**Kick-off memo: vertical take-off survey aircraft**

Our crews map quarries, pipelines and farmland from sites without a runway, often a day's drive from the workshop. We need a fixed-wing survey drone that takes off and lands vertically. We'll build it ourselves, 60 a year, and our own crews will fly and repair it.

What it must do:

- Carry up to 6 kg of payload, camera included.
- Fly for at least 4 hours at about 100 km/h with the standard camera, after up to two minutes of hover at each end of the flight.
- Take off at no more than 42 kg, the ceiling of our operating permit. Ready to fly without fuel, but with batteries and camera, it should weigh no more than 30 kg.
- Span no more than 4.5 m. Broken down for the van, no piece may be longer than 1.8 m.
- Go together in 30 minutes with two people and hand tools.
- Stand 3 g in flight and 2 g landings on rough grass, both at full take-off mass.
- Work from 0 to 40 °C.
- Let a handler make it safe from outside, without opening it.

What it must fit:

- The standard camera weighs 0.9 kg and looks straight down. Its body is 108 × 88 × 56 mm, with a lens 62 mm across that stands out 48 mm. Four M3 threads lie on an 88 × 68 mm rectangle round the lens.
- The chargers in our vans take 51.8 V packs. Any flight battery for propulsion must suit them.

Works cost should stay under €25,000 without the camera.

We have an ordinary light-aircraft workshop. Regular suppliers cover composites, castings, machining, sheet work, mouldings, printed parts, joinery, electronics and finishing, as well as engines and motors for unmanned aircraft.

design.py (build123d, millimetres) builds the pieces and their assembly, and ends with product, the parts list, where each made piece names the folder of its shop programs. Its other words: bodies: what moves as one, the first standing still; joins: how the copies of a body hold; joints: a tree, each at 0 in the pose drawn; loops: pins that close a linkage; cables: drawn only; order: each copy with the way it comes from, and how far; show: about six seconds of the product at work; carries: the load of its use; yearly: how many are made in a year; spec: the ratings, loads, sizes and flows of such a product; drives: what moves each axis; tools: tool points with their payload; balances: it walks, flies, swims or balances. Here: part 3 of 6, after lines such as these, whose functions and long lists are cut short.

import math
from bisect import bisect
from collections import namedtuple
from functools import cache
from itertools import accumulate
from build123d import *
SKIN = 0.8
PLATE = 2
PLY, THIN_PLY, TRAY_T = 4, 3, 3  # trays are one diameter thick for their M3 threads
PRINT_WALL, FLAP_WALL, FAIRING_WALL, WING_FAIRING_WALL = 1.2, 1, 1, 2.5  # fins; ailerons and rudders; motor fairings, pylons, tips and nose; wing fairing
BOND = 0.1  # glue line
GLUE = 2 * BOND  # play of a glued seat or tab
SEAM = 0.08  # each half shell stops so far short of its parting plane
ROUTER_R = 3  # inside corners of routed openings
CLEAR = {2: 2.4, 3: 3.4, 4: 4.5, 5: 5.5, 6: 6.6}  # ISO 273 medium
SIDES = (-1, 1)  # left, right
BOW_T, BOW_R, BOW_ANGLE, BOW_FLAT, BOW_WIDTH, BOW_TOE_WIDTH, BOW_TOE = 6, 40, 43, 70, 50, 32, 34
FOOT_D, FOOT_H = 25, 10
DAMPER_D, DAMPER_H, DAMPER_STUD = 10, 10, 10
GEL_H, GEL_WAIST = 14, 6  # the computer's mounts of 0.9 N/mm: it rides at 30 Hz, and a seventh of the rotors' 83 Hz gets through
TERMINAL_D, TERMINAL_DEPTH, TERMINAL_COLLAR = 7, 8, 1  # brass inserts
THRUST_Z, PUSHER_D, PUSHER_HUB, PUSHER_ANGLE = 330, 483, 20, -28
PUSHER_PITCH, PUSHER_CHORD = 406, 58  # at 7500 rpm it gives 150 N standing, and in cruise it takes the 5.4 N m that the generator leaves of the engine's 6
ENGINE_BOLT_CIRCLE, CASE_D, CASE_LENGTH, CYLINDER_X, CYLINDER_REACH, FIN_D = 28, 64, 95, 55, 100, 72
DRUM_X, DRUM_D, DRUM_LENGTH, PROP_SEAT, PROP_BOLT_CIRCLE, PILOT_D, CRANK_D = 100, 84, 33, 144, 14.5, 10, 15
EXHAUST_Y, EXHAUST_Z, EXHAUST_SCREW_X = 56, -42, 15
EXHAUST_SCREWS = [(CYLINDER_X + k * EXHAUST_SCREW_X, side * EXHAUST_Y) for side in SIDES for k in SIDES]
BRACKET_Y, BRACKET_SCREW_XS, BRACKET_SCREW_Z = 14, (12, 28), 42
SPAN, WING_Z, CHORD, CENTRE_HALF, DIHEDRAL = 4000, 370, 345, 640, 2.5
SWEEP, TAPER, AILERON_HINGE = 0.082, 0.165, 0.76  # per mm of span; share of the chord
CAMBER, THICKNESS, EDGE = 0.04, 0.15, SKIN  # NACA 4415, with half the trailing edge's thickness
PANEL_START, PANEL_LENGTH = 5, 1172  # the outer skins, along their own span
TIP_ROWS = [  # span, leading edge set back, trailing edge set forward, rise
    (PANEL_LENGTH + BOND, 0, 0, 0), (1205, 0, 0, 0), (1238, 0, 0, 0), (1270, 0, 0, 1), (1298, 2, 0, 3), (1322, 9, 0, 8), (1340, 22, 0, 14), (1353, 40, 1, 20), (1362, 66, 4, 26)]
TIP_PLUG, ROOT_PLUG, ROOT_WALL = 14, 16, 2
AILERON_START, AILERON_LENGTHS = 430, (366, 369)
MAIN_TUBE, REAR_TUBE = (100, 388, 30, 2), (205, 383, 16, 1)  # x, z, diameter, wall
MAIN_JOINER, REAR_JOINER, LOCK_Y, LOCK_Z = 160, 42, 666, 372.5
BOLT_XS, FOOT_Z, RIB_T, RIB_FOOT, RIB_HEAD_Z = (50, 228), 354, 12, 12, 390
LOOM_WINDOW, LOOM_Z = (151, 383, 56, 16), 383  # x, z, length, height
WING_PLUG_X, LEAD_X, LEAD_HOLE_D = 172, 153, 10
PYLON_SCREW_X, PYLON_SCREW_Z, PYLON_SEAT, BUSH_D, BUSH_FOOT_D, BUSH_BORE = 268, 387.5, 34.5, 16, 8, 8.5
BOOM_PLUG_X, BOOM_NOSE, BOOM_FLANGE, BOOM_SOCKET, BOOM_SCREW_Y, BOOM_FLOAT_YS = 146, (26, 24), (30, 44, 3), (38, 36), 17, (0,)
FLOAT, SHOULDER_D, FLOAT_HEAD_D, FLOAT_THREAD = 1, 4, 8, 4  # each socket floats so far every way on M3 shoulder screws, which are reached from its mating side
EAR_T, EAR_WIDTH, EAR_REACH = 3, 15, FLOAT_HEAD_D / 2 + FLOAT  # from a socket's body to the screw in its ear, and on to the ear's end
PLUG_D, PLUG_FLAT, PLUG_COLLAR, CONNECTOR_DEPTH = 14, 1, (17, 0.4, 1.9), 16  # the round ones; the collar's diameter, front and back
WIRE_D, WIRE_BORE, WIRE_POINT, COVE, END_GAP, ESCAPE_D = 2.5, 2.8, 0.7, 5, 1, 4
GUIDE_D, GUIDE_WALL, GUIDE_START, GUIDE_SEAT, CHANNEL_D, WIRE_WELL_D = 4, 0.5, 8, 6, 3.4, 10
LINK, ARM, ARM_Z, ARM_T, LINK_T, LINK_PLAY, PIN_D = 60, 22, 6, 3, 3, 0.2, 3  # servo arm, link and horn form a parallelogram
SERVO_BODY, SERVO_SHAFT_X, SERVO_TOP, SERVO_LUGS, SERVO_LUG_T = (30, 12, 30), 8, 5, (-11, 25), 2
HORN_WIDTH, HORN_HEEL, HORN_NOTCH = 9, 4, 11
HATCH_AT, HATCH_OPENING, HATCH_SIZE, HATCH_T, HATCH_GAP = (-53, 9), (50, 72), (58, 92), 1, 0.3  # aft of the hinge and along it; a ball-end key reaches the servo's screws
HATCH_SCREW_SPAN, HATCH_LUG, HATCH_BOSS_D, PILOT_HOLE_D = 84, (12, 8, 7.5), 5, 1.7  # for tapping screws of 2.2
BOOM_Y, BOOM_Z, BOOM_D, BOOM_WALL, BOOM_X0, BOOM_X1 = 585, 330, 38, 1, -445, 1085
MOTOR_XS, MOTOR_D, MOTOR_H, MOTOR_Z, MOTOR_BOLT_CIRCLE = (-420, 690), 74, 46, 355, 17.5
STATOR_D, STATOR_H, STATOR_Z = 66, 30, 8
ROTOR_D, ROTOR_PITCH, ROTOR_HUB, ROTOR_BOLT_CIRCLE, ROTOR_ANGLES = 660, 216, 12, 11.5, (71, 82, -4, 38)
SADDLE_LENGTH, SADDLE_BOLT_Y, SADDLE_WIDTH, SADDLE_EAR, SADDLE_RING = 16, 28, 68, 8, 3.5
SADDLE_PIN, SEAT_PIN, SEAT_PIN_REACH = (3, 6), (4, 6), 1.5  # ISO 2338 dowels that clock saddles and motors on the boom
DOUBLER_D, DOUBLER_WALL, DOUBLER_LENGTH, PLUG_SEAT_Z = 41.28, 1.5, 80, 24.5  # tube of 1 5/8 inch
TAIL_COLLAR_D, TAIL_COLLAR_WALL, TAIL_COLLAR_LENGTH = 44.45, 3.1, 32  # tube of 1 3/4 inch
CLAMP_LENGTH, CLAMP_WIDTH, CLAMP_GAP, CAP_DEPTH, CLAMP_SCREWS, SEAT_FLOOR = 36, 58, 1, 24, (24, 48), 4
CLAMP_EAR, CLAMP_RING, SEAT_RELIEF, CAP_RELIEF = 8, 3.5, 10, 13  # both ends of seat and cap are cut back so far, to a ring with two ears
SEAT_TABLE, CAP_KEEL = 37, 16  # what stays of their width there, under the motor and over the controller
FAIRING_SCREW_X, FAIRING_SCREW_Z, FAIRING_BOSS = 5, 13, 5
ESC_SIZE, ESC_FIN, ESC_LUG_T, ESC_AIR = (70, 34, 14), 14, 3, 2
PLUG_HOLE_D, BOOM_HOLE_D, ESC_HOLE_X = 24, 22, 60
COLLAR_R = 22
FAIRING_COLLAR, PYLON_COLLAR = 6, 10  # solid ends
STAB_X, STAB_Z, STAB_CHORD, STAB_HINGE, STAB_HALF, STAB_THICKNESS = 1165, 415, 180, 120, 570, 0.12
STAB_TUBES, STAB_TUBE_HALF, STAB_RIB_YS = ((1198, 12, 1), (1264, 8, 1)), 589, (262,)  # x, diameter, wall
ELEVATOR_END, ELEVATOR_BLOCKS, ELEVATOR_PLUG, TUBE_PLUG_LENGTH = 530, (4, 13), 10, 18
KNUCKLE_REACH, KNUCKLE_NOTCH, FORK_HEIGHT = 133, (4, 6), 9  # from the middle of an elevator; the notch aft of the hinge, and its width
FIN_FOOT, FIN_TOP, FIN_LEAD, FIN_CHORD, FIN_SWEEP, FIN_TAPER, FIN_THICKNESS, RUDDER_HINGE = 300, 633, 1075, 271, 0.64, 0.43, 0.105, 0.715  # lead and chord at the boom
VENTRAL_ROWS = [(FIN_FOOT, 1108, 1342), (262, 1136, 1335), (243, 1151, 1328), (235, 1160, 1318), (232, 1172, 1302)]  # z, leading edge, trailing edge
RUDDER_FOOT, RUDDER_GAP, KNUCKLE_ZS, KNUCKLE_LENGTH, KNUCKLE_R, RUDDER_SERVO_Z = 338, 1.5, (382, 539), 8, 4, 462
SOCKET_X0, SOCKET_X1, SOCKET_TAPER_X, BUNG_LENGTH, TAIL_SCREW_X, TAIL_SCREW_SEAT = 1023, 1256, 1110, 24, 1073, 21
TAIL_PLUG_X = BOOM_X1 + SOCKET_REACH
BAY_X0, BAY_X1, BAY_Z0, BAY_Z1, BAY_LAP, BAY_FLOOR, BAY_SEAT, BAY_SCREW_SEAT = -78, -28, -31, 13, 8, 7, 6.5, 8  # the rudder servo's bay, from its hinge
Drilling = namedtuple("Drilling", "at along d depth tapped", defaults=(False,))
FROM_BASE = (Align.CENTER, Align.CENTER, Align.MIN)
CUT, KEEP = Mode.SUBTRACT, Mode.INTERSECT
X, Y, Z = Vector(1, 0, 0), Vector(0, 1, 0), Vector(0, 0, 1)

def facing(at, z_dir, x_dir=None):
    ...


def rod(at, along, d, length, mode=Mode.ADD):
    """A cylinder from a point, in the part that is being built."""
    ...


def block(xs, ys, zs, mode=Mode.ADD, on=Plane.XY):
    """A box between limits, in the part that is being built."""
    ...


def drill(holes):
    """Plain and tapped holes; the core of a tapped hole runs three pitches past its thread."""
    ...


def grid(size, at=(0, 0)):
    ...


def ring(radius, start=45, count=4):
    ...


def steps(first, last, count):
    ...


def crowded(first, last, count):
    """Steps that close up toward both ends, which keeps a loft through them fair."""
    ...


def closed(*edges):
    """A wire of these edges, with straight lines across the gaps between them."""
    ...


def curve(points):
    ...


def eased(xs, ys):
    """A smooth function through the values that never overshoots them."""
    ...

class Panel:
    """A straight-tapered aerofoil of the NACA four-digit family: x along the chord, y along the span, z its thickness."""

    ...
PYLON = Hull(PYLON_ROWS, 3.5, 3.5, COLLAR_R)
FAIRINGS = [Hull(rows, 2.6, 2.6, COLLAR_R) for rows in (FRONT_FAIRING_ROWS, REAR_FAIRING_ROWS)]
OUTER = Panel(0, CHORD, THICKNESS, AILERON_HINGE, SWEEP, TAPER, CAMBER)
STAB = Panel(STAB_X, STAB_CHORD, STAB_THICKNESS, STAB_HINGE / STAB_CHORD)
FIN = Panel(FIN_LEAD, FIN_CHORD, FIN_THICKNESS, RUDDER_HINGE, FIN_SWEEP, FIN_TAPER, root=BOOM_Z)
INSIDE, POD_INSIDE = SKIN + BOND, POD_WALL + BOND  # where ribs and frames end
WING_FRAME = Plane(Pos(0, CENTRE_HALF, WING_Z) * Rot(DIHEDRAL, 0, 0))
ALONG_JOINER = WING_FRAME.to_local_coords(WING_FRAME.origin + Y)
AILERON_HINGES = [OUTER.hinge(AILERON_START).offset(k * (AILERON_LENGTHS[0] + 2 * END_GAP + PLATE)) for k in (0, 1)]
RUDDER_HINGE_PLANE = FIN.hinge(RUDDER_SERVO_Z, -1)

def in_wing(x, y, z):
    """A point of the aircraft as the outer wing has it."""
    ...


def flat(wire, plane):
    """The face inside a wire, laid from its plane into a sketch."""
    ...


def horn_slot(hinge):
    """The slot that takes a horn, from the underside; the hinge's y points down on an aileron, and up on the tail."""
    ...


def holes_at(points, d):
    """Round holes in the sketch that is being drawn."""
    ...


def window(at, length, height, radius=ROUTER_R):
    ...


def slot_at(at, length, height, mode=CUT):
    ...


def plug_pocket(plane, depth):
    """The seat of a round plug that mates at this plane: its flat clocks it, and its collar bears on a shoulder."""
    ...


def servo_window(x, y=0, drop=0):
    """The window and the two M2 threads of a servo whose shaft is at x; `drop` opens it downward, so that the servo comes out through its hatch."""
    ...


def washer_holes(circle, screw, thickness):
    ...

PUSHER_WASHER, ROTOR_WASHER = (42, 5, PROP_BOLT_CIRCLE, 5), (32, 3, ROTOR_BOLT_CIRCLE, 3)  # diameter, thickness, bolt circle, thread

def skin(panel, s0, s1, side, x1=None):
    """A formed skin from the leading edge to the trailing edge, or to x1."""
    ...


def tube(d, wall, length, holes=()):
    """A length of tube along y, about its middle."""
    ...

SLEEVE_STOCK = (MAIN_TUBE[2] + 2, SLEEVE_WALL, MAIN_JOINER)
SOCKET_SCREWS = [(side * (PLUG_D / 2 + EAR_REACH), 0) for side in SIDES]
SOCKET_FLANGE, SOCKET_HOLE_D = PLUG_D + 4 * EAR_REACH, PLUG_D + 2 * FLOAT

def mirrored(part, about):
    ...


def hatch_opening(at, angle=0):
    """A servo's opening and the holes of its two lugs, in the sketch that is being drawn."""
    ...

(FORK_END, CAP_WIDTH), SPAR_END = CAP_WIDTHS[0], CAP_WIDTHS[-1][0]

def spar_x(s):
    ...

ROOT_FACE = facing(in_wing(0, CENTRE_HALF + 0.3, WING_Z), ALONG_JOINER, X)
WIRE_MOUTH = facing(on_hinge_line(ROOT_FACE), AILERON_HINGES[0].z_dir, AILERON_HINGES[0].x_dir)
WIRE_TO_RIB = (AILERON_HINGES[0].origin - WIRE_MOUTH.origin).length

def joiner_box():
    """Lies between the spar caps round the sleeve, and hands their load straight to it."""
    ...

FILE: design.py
@cache
def make_right_root_rib():
    """Closes the outer wing, takes up its dihedral and holds the sleeve, the rear joiner, the lock screw and the plug."""
    start = lambda x, z: in_wing(x, CENTRE_HALF - 2, z)
    upward = WING_FRAME.to_local_coords(WING_FRAME.origin + Z)
    with BuildPart() as boss:
        add(Solid.make_loft([OUTER.section(s, INSIDE + BOND, 0.8) for s in (PANEL_START - 1, REAR_JOINER + 4)], ruled=True))
        block((REAR_TUBE[0] - 12, REAR_TUBE[0] + 12), (ROOT_PLUG - 1, REAR_JOINER + 5), (-40, 60), KEEP)
    with BuildPart() as room:  # open into the wing
        add(Solid.make_loft([OUTER.section(cut, INSIDE + ROOT_WALL, 0.87) for cut in (ROOT_FACE.offset(ROOT_WALL), ROOT_PLUG + 1)], ruled=True))
        for x, width in ((spar_x(ROOT_PLUG), CAP_WIDTH + 2 * ROOT_WALL), (REAR_TUBE[0], 25)):
            block((x - width / 2, x + width / 2), (0, ROOT_PLUG + 2), (-40, 60), CUT)
        rod(start(WING_PLUG_X, LOOM_Z), ALONG_JOINER, PLUG_COLLAR[0] + 2 * ROOT_WALL, 30, CUT)
        rod(WIRE_MOUTH.origin, WIRE_MOUTH.z_dir, WIRE_WELL_D + 2 * ROOT_WALL, 30, CUT)
    with BuildPart() as rib:
        add(Solid.make_loft([OUTER.section(ROOT_FACE), OUTER.section(PANEL_START - BOND)], ruled=True))
        add(Solid.make_loft([OUTER.section(s, INSIDE, 0.88) for s in (PANEL_START - 1, ROOT_PLUG)], ruled=True))
        add(room.part, mode=CUT)
        add([boss.part, joiner_box()])
        rod(start(*MAIN_TUBE[:2]), ALONG_JOINER, SLEEVE_STOCK[0] + GLUE, MAIN_JOINER + 3, CUT)
        rod(start(*REAR_TUBE[:2]), ALONG_JOINER, REAR_TUBE[2] + 0.3, 60, CUT)
        with Locations(facing(start(*REAR_TUBE[:2]), ALONG_JOINER)):
            Cone(REAR_TUBE[2] / 2 + 3.5, REAR_TUBE[2] / 2, 3.5, align=FROM_BASE, mode=CUT)  # lead-in
        plug_pocket(facing(in_wing(WING_PLUG_X, CENTRE_HALF, LOOM_Z), ALONG_JOINER, X), 28)
        rod(WIRE_MOUTH.offset(-2).origin, WIRE_MOUTH.z_dir, WIRE_WELL_D, GUIDE_START + 2, CUT)  # room for pliers
        rod(WIRE_MOUTH.origin, WIRE_MOUTH.z_dir, GUIDE_D + 0.3, 30, CUT)
        lock = lambda z: in_wing(REAR_TUBE[0], LOCK_Y, z)
        rod(lock(LOCK_Z), -upward, 8, 20, CUT)
        rod(lock(LOCK_Z), upward, CLEAR[4], 10, CUT)
        rod(lock(REAR_TUBE[1]), upward, 5, 30, CUT)  # M4 heat-set insert
    return rib.part


def make_left_root_rib():
    return mirrored(make_right_root_rib(), Plane.XZ)


AILERON_WIRE_START, TIP_BORE = -1.5, 13
AILERON_WIRE_LENGTH = math.floor(WIRE_TO_RIB + sum(AILERON_LENGTHS) + 3 * END_GAP + PLATE + TIP_BORE - AILERON_WIRE_START)
TIP_SPANS, *TIP_COLUMNS = zip(*TIP_ROWS)


def tip_section(s, wall=0, end=1):
    back, forward, rise = (eased(TIP_SPANS, column)(s) for column in TIP_COLUMNS)
    return Panel(OUTER.lead(s) + back, OUTER.chord(s) - back - forward, THICKNESS, AILERON_HINGE, camber=CAMBER).section(s, wall, end).moved(Location((0, 0, rise)))


@cache
def make_right_wing_tip():
    end = AILERON_HINGES[1].offset(END_GAP + AILERON_LENGTHS[1] + 0.5)
    plug = lambda along, *size: OUTER.section(PANEL_LENGTH, *size).moved(Location(end.z_dir * along))  # slides in along the hinge wire
    with BuildPart() as tip:
        add(Solid.make_loft([tip_section(s) for s in crowded(TIP_SPANS[0], TIP_SPANS[-1], 20)]))
        add(Solid.make_loft([plug(along, INSIDE, 0.66) for along in (-TIP_PLUG, 2)], ruled=True))
        rooms = [(PANEL_LENGTH + 10, FAIRING_WALL, 0.68), *((s, FAIRING_WALL, 0.9) for s in steps(TIP_SPANS[1], TIP_SPANS[5], 12)), *((s, 1.5 * FAIRING_WALL, 0.85) for s in steps(TIP_SPANS[5], TIP_SPANS[7], 4)[1:-1])]
        add(Solid.make_loft([plug(along, INSIDE + FAIRING_WALL, 0.64) for along in (-TIP_PLUG - 1, 4)] + [tip_section(*room) for room in rooms], ruled=True), mode=CUT)
        rod(end.origin, end.z_dir, 7, 4)  # thrust boss of the outer aileron
        rod(end.origin, end.z_dir, WIRE_BORE, TIP_BORE, CUT)
    return tip.part


def make_left_wing_tip():
    return mirrored(make_right_wing_tip(), Plane.XZ)


@cache
def aileron(k):
    hinge, length = AILERON_HINGES[k], AILERON_LENGTHS[k]
    cut = lambda along: hinge.offset(END_GAP + along)
    hollow = (12, length - 6)
    with BuildPart() as room:  # round a channel that leads the hinge wire from end to end, slit to let the powder out
        add(Solid.make_loft([OUTER.flap(cut(along), FLAP_WALL, 0.95) for along in hollow], ruled=True))
        rod(hinge.origin, hinge.z_dir, CHANNEL_D + 2 * FLAP_WALL, length, CUT)
        block((-20, 0), (-FLAP_WALL / 2, FLAP_WALL / 2), (0, length), CUT, hinge)
        rod(cut(hollow[0]).origin, hinge.z_dir, CHANNEL_D, hollow[1] - hollow[0])
        block((0, CHANNEL_D), (-0.6, 0.6), hollow, on=cut(0))
    with BuildPart() as part:
        add(Solid.make_loft([OUTER.flap(cut(0)), OUTER.flap(cut(length))], ruled=True))
        add(room.part, mode=CUT)
        rod(hinge.origin, hinge.z_dir, WIRE_BORE, length + 5, CUT)
        for along, way in ((0, 1), (length, -1)):  # powder escapes
            rod((OUTER.meet(cut(along), 0.82, 1) + OUTER.meet(cut(along), 0.82, -1)) / 2 - hinge.z_dir * way, hinge.z_dir * way, ESCAPE_D, 15, CUT)
        horn_slot(hinge)
    return part.part


def make_right_inner_aileron():
    return aileron(0)


def make_right_outer_aileron():
    return aileron(1)


def make_left_inner_aileron():
    return mirrored(aileron(0), Plane.XZ)


def make_left_outer_aileron():
    return mirrored(aileron(1), Plane.XZ)


def hinge_wire(length):
    with BuildPart() as wire:
        Cylinder(WIRE_D / 2, length, align=FROM_BASE)
        chamfer(wire.edges().filter_by(GeomType.CIRCLE), WIRE_POINT)
    return wire.part


def make_aileron_wire():
    """Shut in between the wing tip and the centre wing's end rib."""
    return hinge_wire(AILERON_WIRE_LENGTH)


def make_servo_hatch():
    with BuildPart() as hatch:
        with BuildSketch():
            RectangleRounded(*HATCH_SIZE, 8)
            holes_at([(0, side * HATCH_SCREW_SPAN / 2) for side in SIDES], CLEAR[2])
            window((-LINK - HATCH_AT[0], ARM_Z + ARM_T / 2 - HATCH_AT[1]), 26, ARM_T + 3, 2)
        extrude(amount=HATCH_T / 2, both=True)
    return hatch.part


def make_hatch_lug():
    """Bonded inside the skin."""
    length, width, height = HATCH_LUG
    shoulder = HATCH_GAP + INSIDE
    with BuildPart() as lug:
        block((-length / 2, length / 2), (-width / 2, width / 2), (-shoulder - height, -shoulder))
        rod((0, 0, 0), -Z, HATCH_BOSS_D, shoulder)
        Hole(PILOT_HOLE_D / 2)
    return lug.part


def make_horn():
    """Keyed into its surface, and pinned there by the hinge wire."""
    with BuildPart() as horn:
        with BuildSketch():
            Polygon((-HORN_HEEL, -HORN_WIDTH / 2), (8, -HORN_WIDTH / 2), (ARM, -3.5), (ARM, 3.5), (8, HORN_WIDTH / 2), (-HORN_HEEL, HORN_WIDTH / 2), align=None)
            with Locations((ARM, 0)):
                Circle(3.5)
            holes_at([(0, 0)], WIRE_BORE)
            holes_at([(ARM, 0)], 2.5)
        extrude(amount=ARM_T)
    return horn.part


# ================================================================ booms and lift units
BOOM_R = BOOM_D / 2
ESC_HOLE_XS = (MOTOR_XS[0] + ESC_HOLE_X, MOTOR_XS[1] - ESC_HOLE_X)
TAIL_COLLAR_X = SOCKET_X0 - GLUE - TAIL_COLLAR_LENGTH / 2
BOOM_HOLES = [
    Drilling((BOOM_PLUG_X, 0, BOOM_R), -Z, PLUG_HOLE_D, 12), *(Drilling((x, 0, -BOOM_R), Z, BOOM_HOLE_D, 12) for x in ESC_HOLE_XS),
    Drilling((TAIL_SCREW_X, BOOM_R, 0), -Y, CLEAR[4], BOOM_D), Drilling((TAIL_COLLAR_X, BOOM_R, 0), -Y, CLEAR[3], BOOM_D)]
BOOM_PIN_HOLES = [*(Drilling((x, BOOM_R, 0), -Y, SADDLE_PIN[0], 4) for x in BOLT_XS), *(Drilling((x, 0, BOOM_R), -Z, SEAT_PIN[0], 4) for x in MOTOR_XS)]  # reamed in one jig


def boom_tube(d, wall, x0, x1, holes):
    with BuildPart() as part:
        with BuildSketch(Plane.YZ.offset(x0)):
            Circle(d / 2)
            Circle(d / 2 - wall, mode=CUT)
        extrude(amount=x1 - x0)
        drill(holes)
    return part.part


def make_boom():
    return boom_tube(BOOM_D, BOOM_WALL, BOOM_X0, BOOM_X1, BOOM_HOLES + BOOM_PIN_HOLES)


DOUBLER_HOLES = [Drilling((BOOM_PLUG_X, 0, DOUBLER_D / 2), -Z, PLUG_HOLE_D, 12)]

TAIL_COLLAR_HOLES = [Drilling((TAIL_COLLAR_X, side * TAIL_COLLAR_D / 2, 0), Y * -side, 3, TAIL_COLLAR_WALL + 0.5, True) for side in SIDES]


def make_boom_doubler():
    """Bonded round the boom between the saddles, where the plug's hole weakens it.."""
    return boom_tube(DOUBLER_D, DOUBLER_WALL, BOOM_PLUG_X - DOUBLER_LENGTH / 2, BOOM_PLUG_X + DOUBLER_LENGTH / 2, DOUBLER_HOLES)


def make_tail_collar():
    """The stop of the fin's socket: bonded on the boom, and located by the tips of its two screws."""
    return boom_tube(TAIL_COLLAR_D, TAIL_COLLAR_WALL, TAIL_COLLAR_X - TAIL_COLLAR_LENGTH / 2, TAIL_COLLAR_X + TAIL_COLLAR_LENGTH / 2, TAIL_COLLAR_HOLES)


def make_plug_seat():
    """Bonded astride the doubler."""
    length, width, _ = BOOM_FLANGE
    with BuildPart() as seat:
        block((-length / 2, length / 2), (-width / 2, width / 2), (8, PLUG_SEAT_Z))
        rod((-length, 0, 0), X, DOUBLER_D + GLUE, 2 * length, CUT)
        rod((0, 0, 0), Z, PLUG_HOLE_D - GLUE, PLUG_SEAT_Z)
        rod((-length, 0, 0), X, BOOM_D - 2 * BOOM_WALL - 1, 2 * length, CUT)
        rod((0, 0, 0), Z, PLUG_HOLE_D - 3, PLUG_SEAT_Z, CUT)
        for side in SIDES:
            rod((0, side * BOOM_SCREW_Y, PLUG_SEAT_Z), -Z, 4, 6, CUT)  # M3 heat-set insert
    return seat.part


SADDLE_TOP, SADDLE_R = FOOT_Z - BOOM_Z, BOOM_R + SADDLE_RING
SADDLE_SEAT = SADDLE_TOP - SADDLE_EAR  # of the bolts' heads
SADDLE_HOLES = [Drilling((side * SADDLE_BOLT_Y, SADDLE_TOP, 0), -Y, CLEAR[5], SADDLE_EAR) for side in SIDES]
SADDLE_PIN_HOLES = [Drilling((SADDLE_R, 0, 0), -X, *SADDLE_PIN)]


def make_boom_saddle():
    """Dowelled and bonded round the boom, which runs along its z, and bolted up into the wing.."""
    with BuildPart() as saddle:
        with BuildSketch() as outline:
            slot_at((0, SADDLE_TOP - SADDLE_EAR / 2), SADDLE_WIDTH, SADDLE_EAR, Mode.ADD)
            Circle(SADDLE_R)
            fillet([v for v in outline.vertices() if abs(v.Y - SADDLE_SEAT) < 0.1 and abs(v.X) < SADDLE_BOLT_Y], ROUTER_R + 0.5)
            fillet([v for v in outline.vertices() if abs(v.X) > SADDLE_BOLT_Y], 1)
            Circle(BOOM_R + GLUE / 2, mode=CUT)
        extrude(amount=SADDLE_LENGTH / 2, both=True)
        drill(SADDLE_HOLES + SADDLE_PIN_HOLES)
    return saddle.part


SEAT_TOP = MOTOR_Z - BOOM_Z
MOTOR_SCREW_HOLES = [Drilling((x, y, CLAMP_GAP / 2), Z, CLEAR[4], SEAT_TOP) for x, y in ring(MOTOR_BOLT_CIRCLE)]
MOTOR_HEAD_HOLES = [Drilling((x, y, CLAMP_GAP / 2), Z, 8, SEAT_TOP - SEAT_FLOOR - CLAMP_GAP / 2) for x, y in ring(MOTOR_BOLT_CIRCLE)]
SEAT_CLAMP_HOLES = [Drilling((x, y, CLAMP_GAP / 2), Z, 4, CLAMP_EAR + 3, True) for x, y in grid(CLAMP_SCREWS)]
SEAT_SIDE_HOLES = [Drilling((k * FAIRING_SCREW_X, side * CLAMP_WIDTH / 2, FAIRING_SCREW_Z), Y * -side, 3, 7, True) for k in SIDES for side in SIDES]
SEAT_PIN_HOLES = [Drilling((0, 0, SEAT_TOP), -Z, SEAT_PIN[0], SEAT_TOP - BOOM_R + 1)]
CAP_HOLES = [Drilling((x, y, -CAP_DEPTH), Z, CLEAR[4], CAP_DEPTH) for x, y in grid(CLAMP_SCREWS)] + [Drilling((0, side * CLAMP_SCREWS[1] / 2, -CAP_DEPTH), Z, 3, 9, True) for side in SIDES]
CAP_HEAD_HOLES = [Drilling((x, y, -CAP_DEPTH), Z, 8, CAP_DEPTH - CLAMP_EAR) for x, y in grid(CLAMP_SCREWS)]


def clamp_half(reach):
    """The section of a clamp half, from the slit to `reach` above or below the boom's axis."""
    slit = math.copysign(CLAMP_GAP / 2, reach)
    with BuildSketch(Plane.YZ) as half:
        with Locations((0, (reach + slit) / 2)):
            RectangleRounded(CLAMP_WIDTH, abs(reach - slit), 1)
        Circle(BOOM_R, mode=CUT)
    return half.sketch


def seat_relief():
    """Beside the motor's table, down to the ears."""
    with BuildSketch(Plane.YZ) as relief:
        with Locations(*[(side * (SEAT_TABLE / 2 + 9), CLAMP_EAR + 1 + 12) for side in SIDES]):
            RectangleRounded(18, 24, 5)
    return relief.sketch


def cap_relief():
    """Beside the keel, up to the ring and the ears."""
    with BuildSketch(Plane.YZ) as relief:
        with Locations(*[(side * (CAP_KEEL / 2 + 14), -CLAMP_EAR - 12) for side in SIDES]):
            Rectangle(28, 24)
        Circle(BOOM_R + CLAMP_RING, mode=CUT)
        fillet(relief.vertices(), ROUTER_R + 0.5)
    return relief.sketch


def cut_back(relief, depth):
    """Both ends of the clamp half that is being built."""
    for side in SIDES:
        extrude(Pos(side * CLAMP_LENGTH / 2, 0, 0) * relief, depth, dir=X * -side, mode=CUT)


def make_motor_seat():
    with BuildPart() as seat:
        extrude(clamp_half(SEAT_TOP), CLAMP_LENGTH / 2, both=True)
        cut_back(seat_relief(), SEAT_RELIEF)
        drill(MOTOR_HEAD_HOLES + MOTOR_SCREW_HOLES + SEAT_CLAMP_HOLES + SEAT_SIDE_HOLES + SEAT_PIN_HOLES)
    return seat.part


def make_clamp_cap():
    with BuildPart() as cap:
        extrude(clamp_half(-CAP_DEPTH), CLAMP_LENGTH / 2, both=True)
        cut_back(cap_relief(), CAP_RELIEF)
        drill(CAP_HEAD_HOLES + CAP_HOLES)
    return cap.part


@cache
def motor_fairing(k):
    """The right half of the front (0) or rear (1) fairing, screwed to the motor seat."""
    hull, seat = FAIRINGS[k], CLAMP_WIDTH / 2
    with BuildPart() as room:
        add(hull.solid(hull.x0 + FAIRING_COLLAR, hull.x1 - FAIRING_COLLAR, FAIRING_WALL))
        block((-FAIRING_SCREW_X - 6, FAIRING_SCREW_X + 6), (seat, 60), (FAIRING_SCREW_Z - 6, FAIRING_SCREW_Z + 6), CUT)
    with BuildPart() as half:
        add(hull.solid(hull.x0, hull.x1))
        block((hull.x0 - 1, hull.x1 + 1), (SEAM, 60), (-60, 60), KEEP)
        add(room.part, mode=CUT)
        rod((hull.x1 + 1, 0, 0), -X, BOOM_D + 0.4, hull.x1 + 2 - (hull.x0 if k else 0), CUT)
        rod((0, 0, SEAT_TOP - 3), Z, MOTOR_D + 5, 30, CUT)
        with BuildSketch(Plane.XY.offset(-CAP_DEPTH - ESC_SIZE[2] / 2)):  # the controller's fins stand out below, and air from round the motor leaves past them
            RectangleRounded(ESC_SIZE[0] + 2 * ESC_AIR, ESC_SIZE[1] + 2 * ESC_AIR, ESC_AIR)
        extrude(amount=-30, mode=CUT)
        for x in (-FAIRING_SCREW_X, FAIRING_SCREW_X):
            rod((x, seat - 1, FAIRING_SCREW_Z), Y, CLEAR[3], 30, CUT)
            rod((x, seat + FAIRING_BOSS, FAIRING_SCREW_Z), Y, 6.5, 30, CUT)
    return half.part


def make_front_fairing_right():
    return motor_fairing(0)


def make_front_fairing_left():
    return mirrored(motor_fairing(0), Plane.XZ)


def make_rear_fairing_right():
    return motor_fairing(1)


def make_rear_fairing_left():
    return mirrored(motor_fairing(1), Plane.XZ)


@cache
def pylon():
    """Fairs boom and saddles into the wing; open above, where the wing closes it."""
    with BuildPart() as part:
        add(PYLON.solid(PYLON.x0, PYLON.x1))
        add(PYLON.solid(PYLON.x0 + PYLON_COLLAR, PYLON.x1 - PYLON_COLLAR, FAIRING_WALL), mode=CUT)
        rod((PYLON_SCREW_X, 0, BOOM_R - 2), Z, BUSH_D, PYLON_SEAT - BOOM_R + 2)
        rod((PYLON_SCREW_X, 0, PYLON_SEAT), Z, BUSH_D + 1, 5, CUT)
        rod((PYLON_SCREW_X, 0, PYLON_SEAT), -Z, 5, 9, CUT)  # M4 heat-set insert
        rod((PYLON.x0 - 1, 0, 0), X, BOOM_D + 0.3, PYLON.x1 - PYLON.x0 + 2, CUT)
        block((BOLT_XS[0] - SADDLE_LENGTH / 2 - 1, BOLT_XS[1] + SADDLE_LENGTH / 2 + 1), (-SADDLE_WIDTH / 2 - 1, SADDLE_WIDTH / 2 + 1), (8, 50), CUT)
        for x in BOLT_XS:
            for side in SIDES:
                rod((x, side * SADDLE_BOLT_Y, 0), -Z, 10, 40, CUT)  # for the boom's bolts
    return part.part


def pylon_half(x0, x1):
    with BuildPart() as half:
        add(pylon())
        block((x0, x1), (-60, 60), (-60, 60), KEEP)
    return half.part


def make_pylon_nose():
    return pylon_half(PYLON.x0 - 1, BOOM_PLUG_X - SEAM)


def make_pylon_tail():
    return pylon_half(BOOM_PLUG_X + SEAM, PYLON.x1 + 1)


BUNG_OUTSIDE = BOOM_D - 2 * BOOM_WALL - GLUE
BUNG_HOLES = [Drilling((0, side * BUNG_OUTSIDE / 2, BOOM_X1 - TAIL_SCREW_X), Y * -side, 4, 12, True) for side in SIDES]
BUNG_SOCKET_HOLES = [Drilling((x, y, 0), Z, 3, FLOAT_THREAD + 2, True) for x, y in SOCKET_SCREWS]


def make_boom_bung():
    """Bonded in the boom's end: the tail's socket floats on its face, and it takes the two tail screws.."""
    with BuildPart() as bung:
        Cylinder(BUNG_OUTSIDE / 2, BUNG_LENGTH, align=FROM_BASE)
        chamfer(bung.edges().sort_by(Axis.Z)[-1], 1)
        Hole(SOCKET_HOLE_D / 2)
        drill(BUNG_HOLES + BUNG_SOCKET_HOLES)
    return bung.part


# ================================================================ tail
STAB_HINGE_X = STAB_X + STAB_HINGE


def stab_openings():
    with BuildSketch() as openings:
        for side in SIDES:
            y = side * (ELEVATOR_END + END_GAP - ARM_Z - ARM_T / 2)
            hatch_opening((STAB_HINGE_X + HATCH_AT[0], side * (ELEVATOR_END + END_GAP - HATCH_AT[1])))
            with Locations((STAB_HINGE_X, y)):
                RectangleRounded(2 * HORN_NOTCH, ARM_T + 3, 2)
    return openings.sketch


def make_stabiliser_upper_skin():
    return skin(STAB, -STAB_HALF, STAB_HALF, 1, STAB_HINGE_X - COVE)


def make_stabiliser_lower_skin():
    with BuildPart() as part:
        add(skin(STAB, -STAB_HALF, STAB_HALF, -1, STAB_HINGE_X - COVE))
        extrude(stab_openings(), 30, dir=-Z, mode=CUT)
    return part.part


STAB_TUBE_STOCKS = [(d, wall, 2 * STAB_TUBE_HALF) for _, d, wall in STAB_TUBES]


def make_stabiliser_front_tube():
    return tube(*STAB_TUBE_STOCKS[0])


def make_stabiliser_rear_tube():
    return tube(*STAB_TUBE_STOCKS[1])


TUBE_PLUG_D = STAB_TUBES[0][1] - 2 * STAB_TUBES[0][2] - 0.1


def make_tube_plug():
    """Bonded in the stabiliser's front tube, for the screw that holds a fin on.."""
    with BuildPart() as plug:
        Cylinder(TUBE_PLUG_D / 2, TUBE_PLUG_LENGTH, align=FROM_BASE)
        chamfer(plug.edges().sort_by(Axis.Z)[-1], 0.5)
        Hole(2)
    return plug.part


def stab_rib(length):
    with BuildSketch() as rib:
        add(flat(STAB.section(0, INSIDE, length / STAB_CHORD), Plane.XZ))
        for x, d, _ in STAB_TUBES:
            holes_at([(x, 0)], d + GLUE)
    return rib.sketch


def make_stabiliser_hinge_rib():
    with BuildPart() as rib:
        with BuildSketch():
            add(stab_rib(STAB_HINGE + 5))
            servo_window(STAB_HINGE_X - LINK, drop=30)
            holes_at([(STAB_HINGE_X, 0)], WIRE_D + 0.1)
        extrude(amount=PLATE / 2, both=True)
    return rib.part


def make_stabiliser_knuckle():
    """A rib whose fork reaches through the elevator's nose and steadies its guide tube."""
    reach = STAB_HINGE - 11
    with BuildPart() as rib:
        with BuildSketch():
            add(stab_rib(reach))
            with Locations((STAB_HINGE_X - 6, 0)):
                RectangleRounded(17, FORK_HEIGHT, 1)
            window((STAB_HINGE_X + 5 - GUIDE_D / 2 - BOND, 0), 10, GUIDE_D + GLUE, GUIDE_D / 2)
            window((STAB_HINGE_X - LINK + 7, 0), 40, 9, 4)
        extrude(amount=PLATE / 2, both=True)
    return rib.part


def make_stabiliser_rib():
    with BuildPart() as rib:
        with BuildSketch():
            add(stab_rib(STAB_HINGE - 11))
            window((STAB_HINGE_X - LINK + 7, 0), 40, 9, 4)
        extrude(amount=THIN_PLY / 2, both=True)
    return rib.part


ELEVATOR_START = PLATE / 2 + END_GAP
ELEVATOR_SKIN = (ELEVATOR_START + ELEVATOR_BLOCKS[0] + BOND, ELEVATOR_END - ELEVATOR_BLOCKS[1] - BOND)
ELEVATOR_SKIN_LENGTH = ELEVATOR_SKIN[1] - ELEVATOR_SKIN[0]
ELEVATOR_MIDDLE = sum(ELEVATOR_SKIN) / 2
ELEVATOR_GUIDE_STOCK = (GUIDE_D, GUIDE_WALL, math.floor(ELEVATOR_SKIN_LENGTH - 2 * (ELEVATOR_PLUG - GUIDE_SEAT)))


def make_elevator_guide():
    """Leads the hinge wire from block to block through the hollow elevator.."""
    return tube(*ELEVATOR_GUIDE_STOCK)


def elevator_half(half_length, wall=0, skirt=4):
    """The upper half of the elevator, on a skirt that reaches past its middle plane."""
    top = [STAB.point(-half_length, u, 1, wall) for u in steps(STAB.hinge_u, 1, 5)]
    centre, r = Vector(top[0].X, -half_length, 0), top[0].Z
    nose = Edge.make_three_point_arc(centre - X * r, centre + (Z - X).normalized() * r, top[0])
    base = Edge.make_line((top[-1].X + 0.4, -half_length, -skirt), (centre.X - r - 0.2, -half_length, -skirt))
    return Solid.extrude(Face(closed(nose, curve(top), base)), Y * (2 * half_length))


def elevator_notches():
    """They lie evenly about the skin's middle, so that one skin serves above and below."""
    aft, width = KNUCKLE_NOTCH
    with BuildSketch() as notches:
        with Locations(*[(STAB_HINGE_X + aft - 15, side * KNUCKLE_REACH) for side in SIDES]):
            RectangleRounded(30, width, 2)
    return notches.sketch


def make_elevator_skin():
    half = ELEVATOR_SKIN_LENGTH / 2
    with BuildPart() as part:
        add(elevator_half(half))
        add(elevator_half(half + 5, SKIN, 6), mode=CUT)
        block((STAB_X, STAB_X + STAB_CHORD + 5), (-half - 1, half + 1), (SEAM, 20), KEEP)
        extrude(elevator_notches(), 20, dir=Z, mode=CUT)
    return part.part


def elevator_block(length):
    """Closes an elevator half from y = 0 toward -y, and runs on the hinge wire."""
    with BuildPart() as part:
        extrude(Face(STAB.flap(0)), length, dir=-Y)
        extrude(Face(STAB.flap(-length, INSIDE, 0.9)), ELEVATOR_PLUG, dir=-Y)
        rod((STAB_HINGE_X, 0, 0), -Y, WIRE_BORE, length + ELEVATOR_PLUG, CUT)
        rod((STAB_HINGE_X, -length - ELEVATOR_PLUG, 0), Y, GUIDE_D + GLUE, GUIDE_SEAT, CUT)
    return part.part


def make_elevator_root():
    return elevator_block(ELEVATOR_BLOCKS[0])


def make_elevator_end():
    """Its horn slot runs right through, so that it serves either side."""
    with BuildPart() as part:
        add(elevator_block(ELEVATOR_BLOCKS[1]))
        block((STAB_HINGE_X - HORN_WIDTH / 2 - 0.1, STAB_HINGE_X + HORN_WIDTH / 2 + 0.1), (END_GAP - ARM_Z + 0.1, END_GAP - ARM_Z - ARM_T - 0.1), (-ARM, ARM), CUT)
    return part.part


ELEVATOR_WIRE_LENGTH = math.floor(2 * (BOOM_Y - FIN.level(STAB_HINGE_X, STAB_Z, 1) - 0.5))


def make_elevator_wire():
    """Shut in between the fins.."""
    return hinge_wire(ELEVATOR_WIRE_LENGTH)


# The fin lies with x aft, y up and z outboard.
FIN_STUB = BOOM_Y - STAB_HALF - GLUE
KNUCKLES = [FIN.hinge(z, -1) for z in KNUCKLE_ZS]
BAY_SCREWS = [((BAY_X0 + BAY_X1) / 2, z) for z in (BAY_Z0 - BAY_LAP / 2, BAY_Z1 + BAY_LAP / 2)]


def ventral_section(row, wall=0, end=1, z=None):
    height, lead, trail = row
    return Panel(lead, trail - lead, FIN_THICKNESS * (0.6 if row is VENTRAL_ROWS[-1] else 1), RUDDER_HINGE).section(height if z is None else z, wall, end)


@cache
def fin_body():
    return Solid.make_loft([ventral_section(VENTRAL_ROWS[0]), FIN.section(BOOM_Z - 3), FIN.section(FIN_TOP)], ruled=True)


def fin_bay(margin, y0, y1, mode):
    """A box about the rudder servo's bay; the y of the hinge's plane points outboard."""
    block((BAY_X0 - margin[0], BAY_X1 + margin[0]), (y0, y1), (BAY_Z0 - margin[1], BAY_Z1 + margin[1]), mode, RUDDER_HINGE_PLANE)


@cache
def make_left_fin():
    """Fin, boom socket and stabiliser root in one piece."""
    hinge, axis = RUDDER_HINGE_PLANE, lambda x: (x, BOOM_Z, 0)
    with BuildPart() as rudder_bay:
        block((-COVE, 150), (-30, 30), (-250, 200), on=hinge)
        add(Solid.make_loft([Wire.make_circle(FIN.point(s, RUDDER_HINGE, 1).Z + 0.8, FIN.hinge(s)) for s in (BOOM_Z, FIN_TOP + 5)], ruled=True))
        for knuckle in KNUCKLES:
            block((-15, 0), (-3, 3), (-KNUCKLE_LENGTH / 2, KNUCKLE_LENGTH / 2), CUT, knuckle)
            rod(knuckle.offset(-KNUCKLE_LENGTH / 2).origin, knuckle.z_dir, 2 * KNUCKLE_R, KNUCKLE_LENGTH, CUT)
        block((-HORN_NOTCH, 0), (-30, -2), (ARM_Z - 1.5, ARM_Z + ARM_T + 1.5), on=hinge)
        block((FIN_LEAD, 1500), (RUDDER_FOOT - RUDDER_GAP, FIN_TOP + 10), (-40, 40), KEEP)
    with BuildPart() as room:
        foot = (FIN_FOOT - 1, VENTRAL_ROWS[0][1] + 2, VENTRAL_ROWS[0][2])
        add(Solid.make_loft([ventral_section(foot, PRINT_WALL + 0.4, 0.6), *(FIN.section(s, PRINT_WALL + 0.2, end) for s, end in ((BOOM_Z - 3, 0.66), (FIN_TOP - 2, 0.62)))], ruled=True))
        with Locations(facing(axis(SOCKET_TAPER_X - 20), X)):
            Cone(COLLAR_R - 2, 9, SOCKET_X1 - SOCKET_TAPER_X, align=FROM_BASE)
        rod(axis(SOCKET_X0), X, 2 * COLLAR_R + 1, TAIL_PLUG_X - SOCKET_X0 + CONNECTOR_DEPTH - 4, CUT)
        for x, d, _ in STAB_TUBES:
            rod((x, STAB_Z, -20), Z, d + 7, 40, CUT)
        fin_bay((4, BAY_LAP + 2), -20, 20, CUT)
    with BuildPart() as fin:
        add(fin_body())
        with BuildSketch():
            with BuildLine():
                tail = Spline((SOCKET_TAPER_X, BOOM_Z + COLLAR_R), (SOCKET_X1, BOOM_Z + 7), tangents=((1, 0), (1, -0.2)))
                Polyline(tail @ 1, (SOCKET_X1, BOOM_Z), (SOCKET_X0, BOOM_Z), (SOCKET_X0, BOOM_Z + COLLAR_R - 1), (SOCKET_X0 + 3, BOOM_Z + COLLAR_R), tail @ 0)
            make_face()
        revolve(axis=Axis(axis(0), X))
        stub = facing((0, STAB_Z, -FIN_STUB), Z, X)
        extrude(stub.from_local_coords(flat(STAB.section(0, 0, (STAB_HINGE - COVE) / STAB_CHORD), Plane.XZ)), FIN_STUB, dir=Z)
        add(room.part, mode=CUT)
        add(rudder_bay.part, mode=CUT)
        rod(hinge.offset(-120).origin, hinge.z_dir, WIRE_BORE, 220, CUT)
        rod(axis(SOCKET_X0), X, BOOM_D + 0.3, TAIL_PLUG_X - SOCKET_X0 + 0.3, CUT)
        with Locations(facing(axis(SOCKET_X0), X)):
            Cone(BOOM_R + 1, BOOM_R, 1, align=FROM_BASE, mode=CUT)  # lead-in
        plug_pocket(facing(axis(TAIL_PLUG_X), X, Y), CONNECTOR_DEPTH + 2)
        rod((TAIL_SCREW_X, BOOM_Z, -30), Z, CLEAR[4], 60, CUT)
        for side in SIDES:
            rod((TAIL_SCREW_X, BOOM_Z, side * TAIL_SCREW_SEAT), Z * side, 9, 5, CUT)
        for x, d, _ in STAB_TUBES:
            rod((x, STAB_Z, STAB_TUBE_HALF - BOOM_Y), -Z, d + 0.3, 30, CUT)
        rod((STAB_TUBES[0][0], STAB_Z, 0), Z, CLEAR[4], 20, CUT)
        rod((STAB_TUBES[0][0], STAB_Z, 9), Z, 8.5, 10, CUT)
        rod((STAB_HINGE_X - LINK + 12, STAB_Z, 0), -Z, 10, 30, CUT)  # elevator servo's lead
        fin_bay((0, 0), -30, BAY_FLOOR, CUT)
        fin_bay((2, BAY_LAP), -30, -BAY_SEAT, CUT)
        rod(hinge.from_local_coords((BAY_X0 + 1, 0, BAY_Z0 + 6)), -hinge.x_dir, 8, 8, CUT)  # rudder servo's lead
        for x, z in BAY_SCREWS:
            rod(hinge.from_local_coords((x, -BAY_SEAT, z)), hinge.y_dir, PILOT_HOLE_D, 9, CUT)
    return fin.part


def make_right_fin():
    return mirrored(make_left_fin(), Plane.XY)


@cache
def make_left_fin_hatch():
    """Lies flush in the fin's inner face and carries the rudder servo on two posts."""
    hinge = RUDDER_HINGE_PLANE
    with BuildPart() as hatch:
        add(fin_body())
        fin_bay((1.7, BAY_LAP - 0.3), -30, -BAY_SEAT, KEEP)
        for lug, way in zip(SERVO_LUGS, SIDES):
            block((lug - LINK - way * 2.7, lug - LINK + way * 3.5), (-BAY_SEAT - 1, 4), (-9, 0), on=hinge)
            rod(hinge.from_local_coords((lug - LINK, 0, 0)), -hinge.z_dir, PILOT_HOLE_D, 9, CUT)
        block((-LINK - 12, -LINK + 12), (-30, 0), (ARM_Z - 1, ARM_Z + ARM_T + 1), CUT, hinge)
        for x, z in BAY_SCREWS:
            rod(hinge.from_local_coords((x, 0, z)), -hinge.y_dir, CLEAR[2], 20, CUT)
            rod(hinge.from_local_coords((x, -BAY_SCREW_SEAT, z)), -hinge.y_dir, 5, 10, CUT)
    return hatch.part


def make_right_fin_hatch():
    return mirrored(make_left_fin_hatch(), Plane.XY)


def make_ventral_fin():
    """The part of the fin under the boom; a piece of its own, as the whole fin is too tall for the printer."""
    top = FIN_FOOT - BOND
    with BuildPart() as fin:
        add(Solid.make_loft([ventral_section(VENTRAL_ROWS[0], z=top), *map(ventral_section, VENTRAL_ROWS[1:])], ruled=True))
        spigot = (FIN_FOOT, VENTRAL_ROWS[0][1] + 2, VENTRAL_ROWS[0][2] - 4)
        add(Solid.make_loft([ventral_section(spigot, PRINT_WALL + 0.55, 0.58, z) for z in (top - 2, FIN_FOOT + 6)], ruled=True))
        rooms = [ventral_section((FIN_FOOT, spigot[1] + 4, spigot[2]), 2 * PRINT_WALL, 0.54, z) for z in (FIN_FOOT + 7, top - 4)]
        add(Solid.make_loft([*rooms, *(ventral_section(row, PRINT_WALL, 0.85) for row in ((290, 1118, 1338), (262, 1139, 1333), (245, 1154, 1326)))], ruled=True), mode=CUT)
    return fin.part


RUDDER_TOP, STOP_SCREW_SEAT, RUDDER_WIRE_START, RUDDER_WIRE_LENGTH = FIN.hinge(FIN_TOP, -1), 4.5, 14.5, 260  # down the hinge


@cache
def make_left_rudder():
    hinge = RUDDER_HINGE_PLANE
    with BuildPart() as room:
        add(Solid.make_loft([FIN.flap(s, FLAP_WALL, 0.93) for s in (RUDDER_FOOT + 3, FIN_TOP - 18)], ruled=True))
        for plane, z0, z1 in (*((knuckle, -14, 14) for knuckle in KNUCKLES), (hinge, ARM_Z - 3, ARM_Z + ARM_T + 3)):
            block((-15, 8), (-15, 15), (z0, z1), CUT, plane)
    with BuildPart() as rudder:
        add(Solid.make_loft([FIN.flap(RUDDER_FOOT), FIN.flap(FIN_TOP)], ruled=True))
        add(room.part, mode=CUT)
        for knuckle in KNUCKLES:
            block((-15, KNUCKLE_R + 1.5), (-15, 15), (-KNUCKLE_LENGTH / 2 - 0.4, KNUCKLE_LENGTH / 2 + 0.4), CUT, knuckle)
        rod(RUDDER_TOP.origin, hinge.z_dir, WIRE_BORE, RUDDER_WIRE_START + RUDDER_WIRE_LENGTH + 0.5, CUT)
        rod(RUDDER_TOP.offset(STOP_SCREW_SEAT).origin, -hinge.z_dir, 7.2, 10, CUT)
        for u in (0.78, 0.85):  # powder escapes
            rod((FIN.point(RUDDER_FOOT, u, 1).X, RUDDER_FOOT, 0), Y, ESCAPE_D + 1, 5, CUT)
        horn_slot(hinge)
    return rudder.part


def make_right_rudder():
    return mirrored(make_left_rudder(), Plane.XY)


def make_rudder_wire():
    """Lies in a blind bore of the rudder, under a stop screw.."""
    return hinge_wire(RUDDER_WIRE_LENGTH)


# ================================================================ bought parts
HEADS = {"ISO4762": {2: (3.8, 2), 3: (5.5, 3), 4: (7, 4), 5: (8.5, 5), 6: (10, 6)}, "ISO7380": {3: (5.7, 1.65), 4: (7.6, 2.2), 5: (9.5, 2.75), 6: (10.5, 3.3)}, "TAPPING": {2.2: (4.2, 1.8), 3.5: (6.6, 2.9)}}
NUTS = {3: (5.5, 4), 5: (8, 6.2), 6: (10, 3.2), 10: (14, 3), 12: (17, 3)}  # across flats, height


@cache
def make_screw(name):
    standard, size = name.split()
    d, length = map(float, size.lstrip("M").split("x"))
    across, high = HEADS[standard][d]
    with BuildPart() as screw:
        Cylinder(across / 2, high, align=FROM_BASE)
        top = screw.edges().sort_by(Axis.Z)[-1]
        chamfer(top, 0.1 * d) if standard == "ISO4762" else fillet(top, 0.8 * high)
        rod((0, 0, 0), -Z, d, length)
        with BuildSketch(Plane.XY.offset(high)):
            RegularPolygon(d * (0.4 if standard == "ISO4762" else 0.3), 6, major_radius=False)
        extrude(amount=-0.55 * high, mode=CUT)
    return screw.part


def make_nut(d):
    with BuildPart() as nut:
        with BuildSketch():
            RegularPolygon(NUTS[d][0] / 2, 6, major_radius=False)
            Circle(d / 2, mode=CUT)
        extrude(amount=NUTS[d][1])
    return nut.part


def turned(*stages, bore=None):
    """A round part along z from stages of (diameter, from, to); bore likewise."""
    with BuildPart() as part:
        for d, z0, z1 in stages:
            rod((0, 0, z0), Z, d, z1 - z0)
        if bore:
            rod((0, 0, bore[1]), Z, bore[0], bore[2] - bore[1], CUT)
    return part.part


def make_insert(d, length):
    return turned((d + 1, -length, 0), bore=(d, -length, 0))


def make_dowel(d, length):
    with BuildPart() as dowel:
        Cylinder(d / 2, length, align=FROM_BASE)
        chamfer(dowel.edges().filter_by(GeomType.CIRCLE), d / 10)
    return dowel.part


def make_terminal_insert():
    """Knurled, with its collar above z = 0."""
    return turned((TERMINAL_D + 0.08, 0.2 - TERMINAL_DEPTH, 0), (11, 0, TERMINAL_COLLAR), bore=(5, -TERMINAL_DEPTH, TERMINAL_COLLAR))


def make_terminal_screw():
    """Its captive conical washer is drawn pressed flat."""
    with BuildPart() as screw:
        add(Pos(0, 0, 1.4) * make_screw("ISO4762 M5x12"))
        rod((0, 0, 0), Z, 11, 1.4)
    return screw.part


FLOAT_SHOULDER = EAR_T + 0.2


def make_float_screw(shoulder=FLOAT_SHOULDER):
    with BuildPart() as screw:
        add(turned((3, -FLOAT_THREAD, 0), (SHOULDER_D, 0, shoulder), (FLOAT_HEAD_D, shoulder, shoulder + 2.4)))
        with BuildSketch(Plane.XY.offset(shoulder + 2.4)):
            RegularPolygon(1, 6, major_radius=False)
        extrude(amount=-2, mode=CUT)
    return screw.part


def make_rubber_mount(d, height, thread, stud):
    """A stud below z = 0, and a thread in the top."""
    return turned((d, 0, height), (thread, -stud, 0), bore=(thread, height * 0.45, height))


def make_gel_mount():
    """A waist of soft gel between two end caps."""
    return turned((DAMPER_D, 0, 1), (GEL_WAIST, 0, GEL_H), (DAMPER_D, GEL_H - 5.5, GEL_H), (3, -DAMPER_STUD, 0), bore=(3, GEL_H - 5, GEL_H))


def make_foot():
    with BuildPart() as foot:
        Cone(FOOT_D / 2 - 2, FOOT_D / 2, FOOT_H, align=FROM_BASE)
        rod((0, 0, FOOT_H), Z, 5, BOW_T)
    return foot.part


def make_latch():
    with BuildPart() as latch:
        with BuildSketch():
            SlotOverall(32, 8)
        extrude(amount=3)
        fillet(latch.edges().group_by(Axis.Z)[-1], 1.5)
        rod((0, 0, 0), -Z, 3, 8)
    return latch.part


def blade_section(r, chord, pitch, thick):
    twist = min(math.degrees(math.atan(pitch / (2 * math.pi * r))), 0.3 * r - 3, 36)
    section = Panel(-0.42 * chord, chord, thick / chord, 0.7, camber=0.03, edge=0.5).section(0)
    return section.moved(Location((0, r, 0), (0, twist, 0)))


def propeller(d, pitch, hub, hub_d, circle, screw, widest):
    """Two blades along y that turn anticlockwise, seen from +z, and push toward +z."""
    shape = [(0.12, 0.55, 7), (0.2, 0.8, 6), (0.33, 1, 5), (0.5, 0.96, 4), (0.7, 0.78, 3), (0.86, 0.56, 2.2), (0.95, 0.38, 1.6), (1, 0.16, 0.8)]  # radius, chord, thickness
    root = (hub_d / 2 - 7, hub_d * 0.62, pitch, hub * 0.6)
    blade = Solid.make_loft([blade_section(*root)] + [blade_section(r * d / 2, c * widest, pitch, t * hub / 12) for r, c, t in shape])
    with BuildPart() as prop:
        Cylinder(hub_d / 2, hub, align=FROM_BASE)
        with PolarLocations(0, 2):
            add(blade.moved(Location((0, 0, hub / 2))))
        Hole(PILOT_D / 2 + 0.05)
        drill(washer_holes(circle, screw, hub))
    return prop.part


@cache
def make_rotor_ccw():
    return propeller(ROTOR_D, ROTOR_PITCH, ROTOR_HUB, ROTOR_WASHER[0] + 2, ROTOR_BOLT_CIRCLE, 3, 60)


def make_rotor_cw():
    return mirrored(make_rotor_ccw(), Plane.YZ)


def make_pusher():
    return mirrored(propeller(PUSHER_D, PUSHER_PITCH, PUSHER_HUB, PUSHER_WASHER[0] + 2, PROP_BOLT_CIRCLE, 5, PUSHER_CHORD), Plane.XY.offset(PUSHER_HUB / 2))


STATOR_TOP = STATOR_Z + STATOR_H

def make_motor_stator():
    with BuildPart() as stator:
        Cylinder(30, 7, align=FROM_BASE)
        Cylinder(13, STATOR_TOP, align=FROM_BASE)  # bearing tube
        with BuildSketch(Plane.XY.offset(STATOR_Z)):
            Circle(STATOR_D / 2 - 10)
            with PolarLocations(STATOR_D / 2 - 5.5, 24):  # wound teeth
                Rectangle(11, 5)
        extrude(amount=STATOR_H)
        Hole(PILOT_D / 2 + 0.03)
        drill([Drilling((x, y, 0), Z, 4, 7) for x, y in ring(MOTOR_BOLT_CIRCLE)])
    return stator.part


def make_motor_bell():
    with BuildPart() as bell:
        rod((0, 0, STATOR_Z), Z, MOTOR_D, MOTOR_H - STATOR_Z)
        chamfer(bell.edges().sort_by(Axis.Z)[-1], 3)
        rod((0, 0, STATOR_Z), Z, STATOR_D + 1, STATOR_H + 1, CUT)
        with BuildSketch(Plane.XY.offset(MOTOR_H)):
            with PolarLocations(25, 6):  # cooling vents
                SlotOverall(19, 9, rotation=90)
        extrude(amount=-8, mode=CUT)
        rod((0, 0, 1), Z, PILOT_D, MOTOR_H + ROTOR_HUB + 1)
        rod((0, 0, STATOR_TOP + 0.1), Z, 16, 2)
        drill([Drilling((x, y, MOTOR_H), -Z, 3, 7) for x, y in ring(ROTOR_BOLT_CIRCLE, 0)])
    return bell.part


def make_speed_controller():
    """Hangs from z = 0 by two lugs, with its fins below."""
    length, width, height = ESC_SIZE
    with BuildPart() as esc:
        block((-length / 2, length / 2), (-width / 2, width / 2), (-height - ESC_FIN, 0))
        block((-5, 5), (-CLAMP_WIDTH / 2, CLAMP_WIDTH / 2), (-ESC_LUG_T, 0))
        for y in steps(-13.5, 13.5, 5):
            block((-length / 2, length / 2), (y - 2, y + 2), (-height - ESC_FIN, -height), CUT)
        drill([Drilling((0, side * CLAMP_SCREWS[1] / 2, 0), -Z, CLEAR[3], ESC_LUG_T) for side in SIDES])
    return esc.part


def make_servo():
    """The lugs lie on z = 0, and the shaft is z."""
    length, width, height = SERVO_BODY
    with BuildPart() as servo:
        block((-SERVO_SHAFT_X, length - SERVO_SHAFT_X), (-width / 2, width / 2), (SERVO_TOP - height, SERVO_TOP))
        block((SERVO_LUGS[0] - 3, SERVO_LUGS[1] + 3), (-4, 4), (0, SERVO_LUG_T))
        drill([Drilling((x, 0, 0), Z, CLEAR[2], SERVO_LUG_T) for x in SERVO_LUGS] + [Drilling((0, 0, SERVO_TOP), -Z, 5.06, 8)])
    return servo.part


def make_servo_arm():
    with BuildPart() as arm:
        with BuildSketch(Plane.XY.offset(ARM_Z)):
            Circle(4.2)
            with Locations((ARM / 2, 0)):
                SlotCenterToCenter(ARM, 6)
            holes_at([(ARM, 0)], 2.5)
        extrude(amount=ARM_T)
        rod((0, 0, SERVO_TOP - 7.9), Z, 5, ARM_Z - SERVO_TOP + 7.9)
    return arm.part


def make_link(length):
    with BuildPart() as link:
        rod((0, 0, LINK_T / 2), X, 2.5, length)
        for x, way in ((0, 1), (length, -1)):
            rod((x, 0, 0), Z, 7, LINK_T)
            block((x, x + way * 13), (-2, 2), (0, LINK_T))
            rod((x, 0, 0), Z, PIN_D + 0.05, LINK_T, CUT)
    return link.part


PIN_SHOULDER = LINK_T + 2 * LINK_PLAY


def make_link_pin():
    return turned((2.5, -ARM_T, 0), (PIN_D, 0, PIN_SHOULDER), (5, PIN_SHOULDER, PIN_SHOULDER + 1.6))


# The engine lies along x from its back face, about its crankshaft.
ENGINE_THREADS = [Drilling((0, y, z), X, 5, 10) for y, z in ring(ENGINE_BOLT_CIRCLE, 0)] + [
    *(Drilling((x, y, EXHAUST_Z), Z, 4, 10) for x, y in EXHAUST_SCREWS),
    *(Drilling((x, BRACKET_Y + PLATE, BRACKET_SCREW_Z), Y, 3, 7) for x in BRACKET_SCREW_XS)]
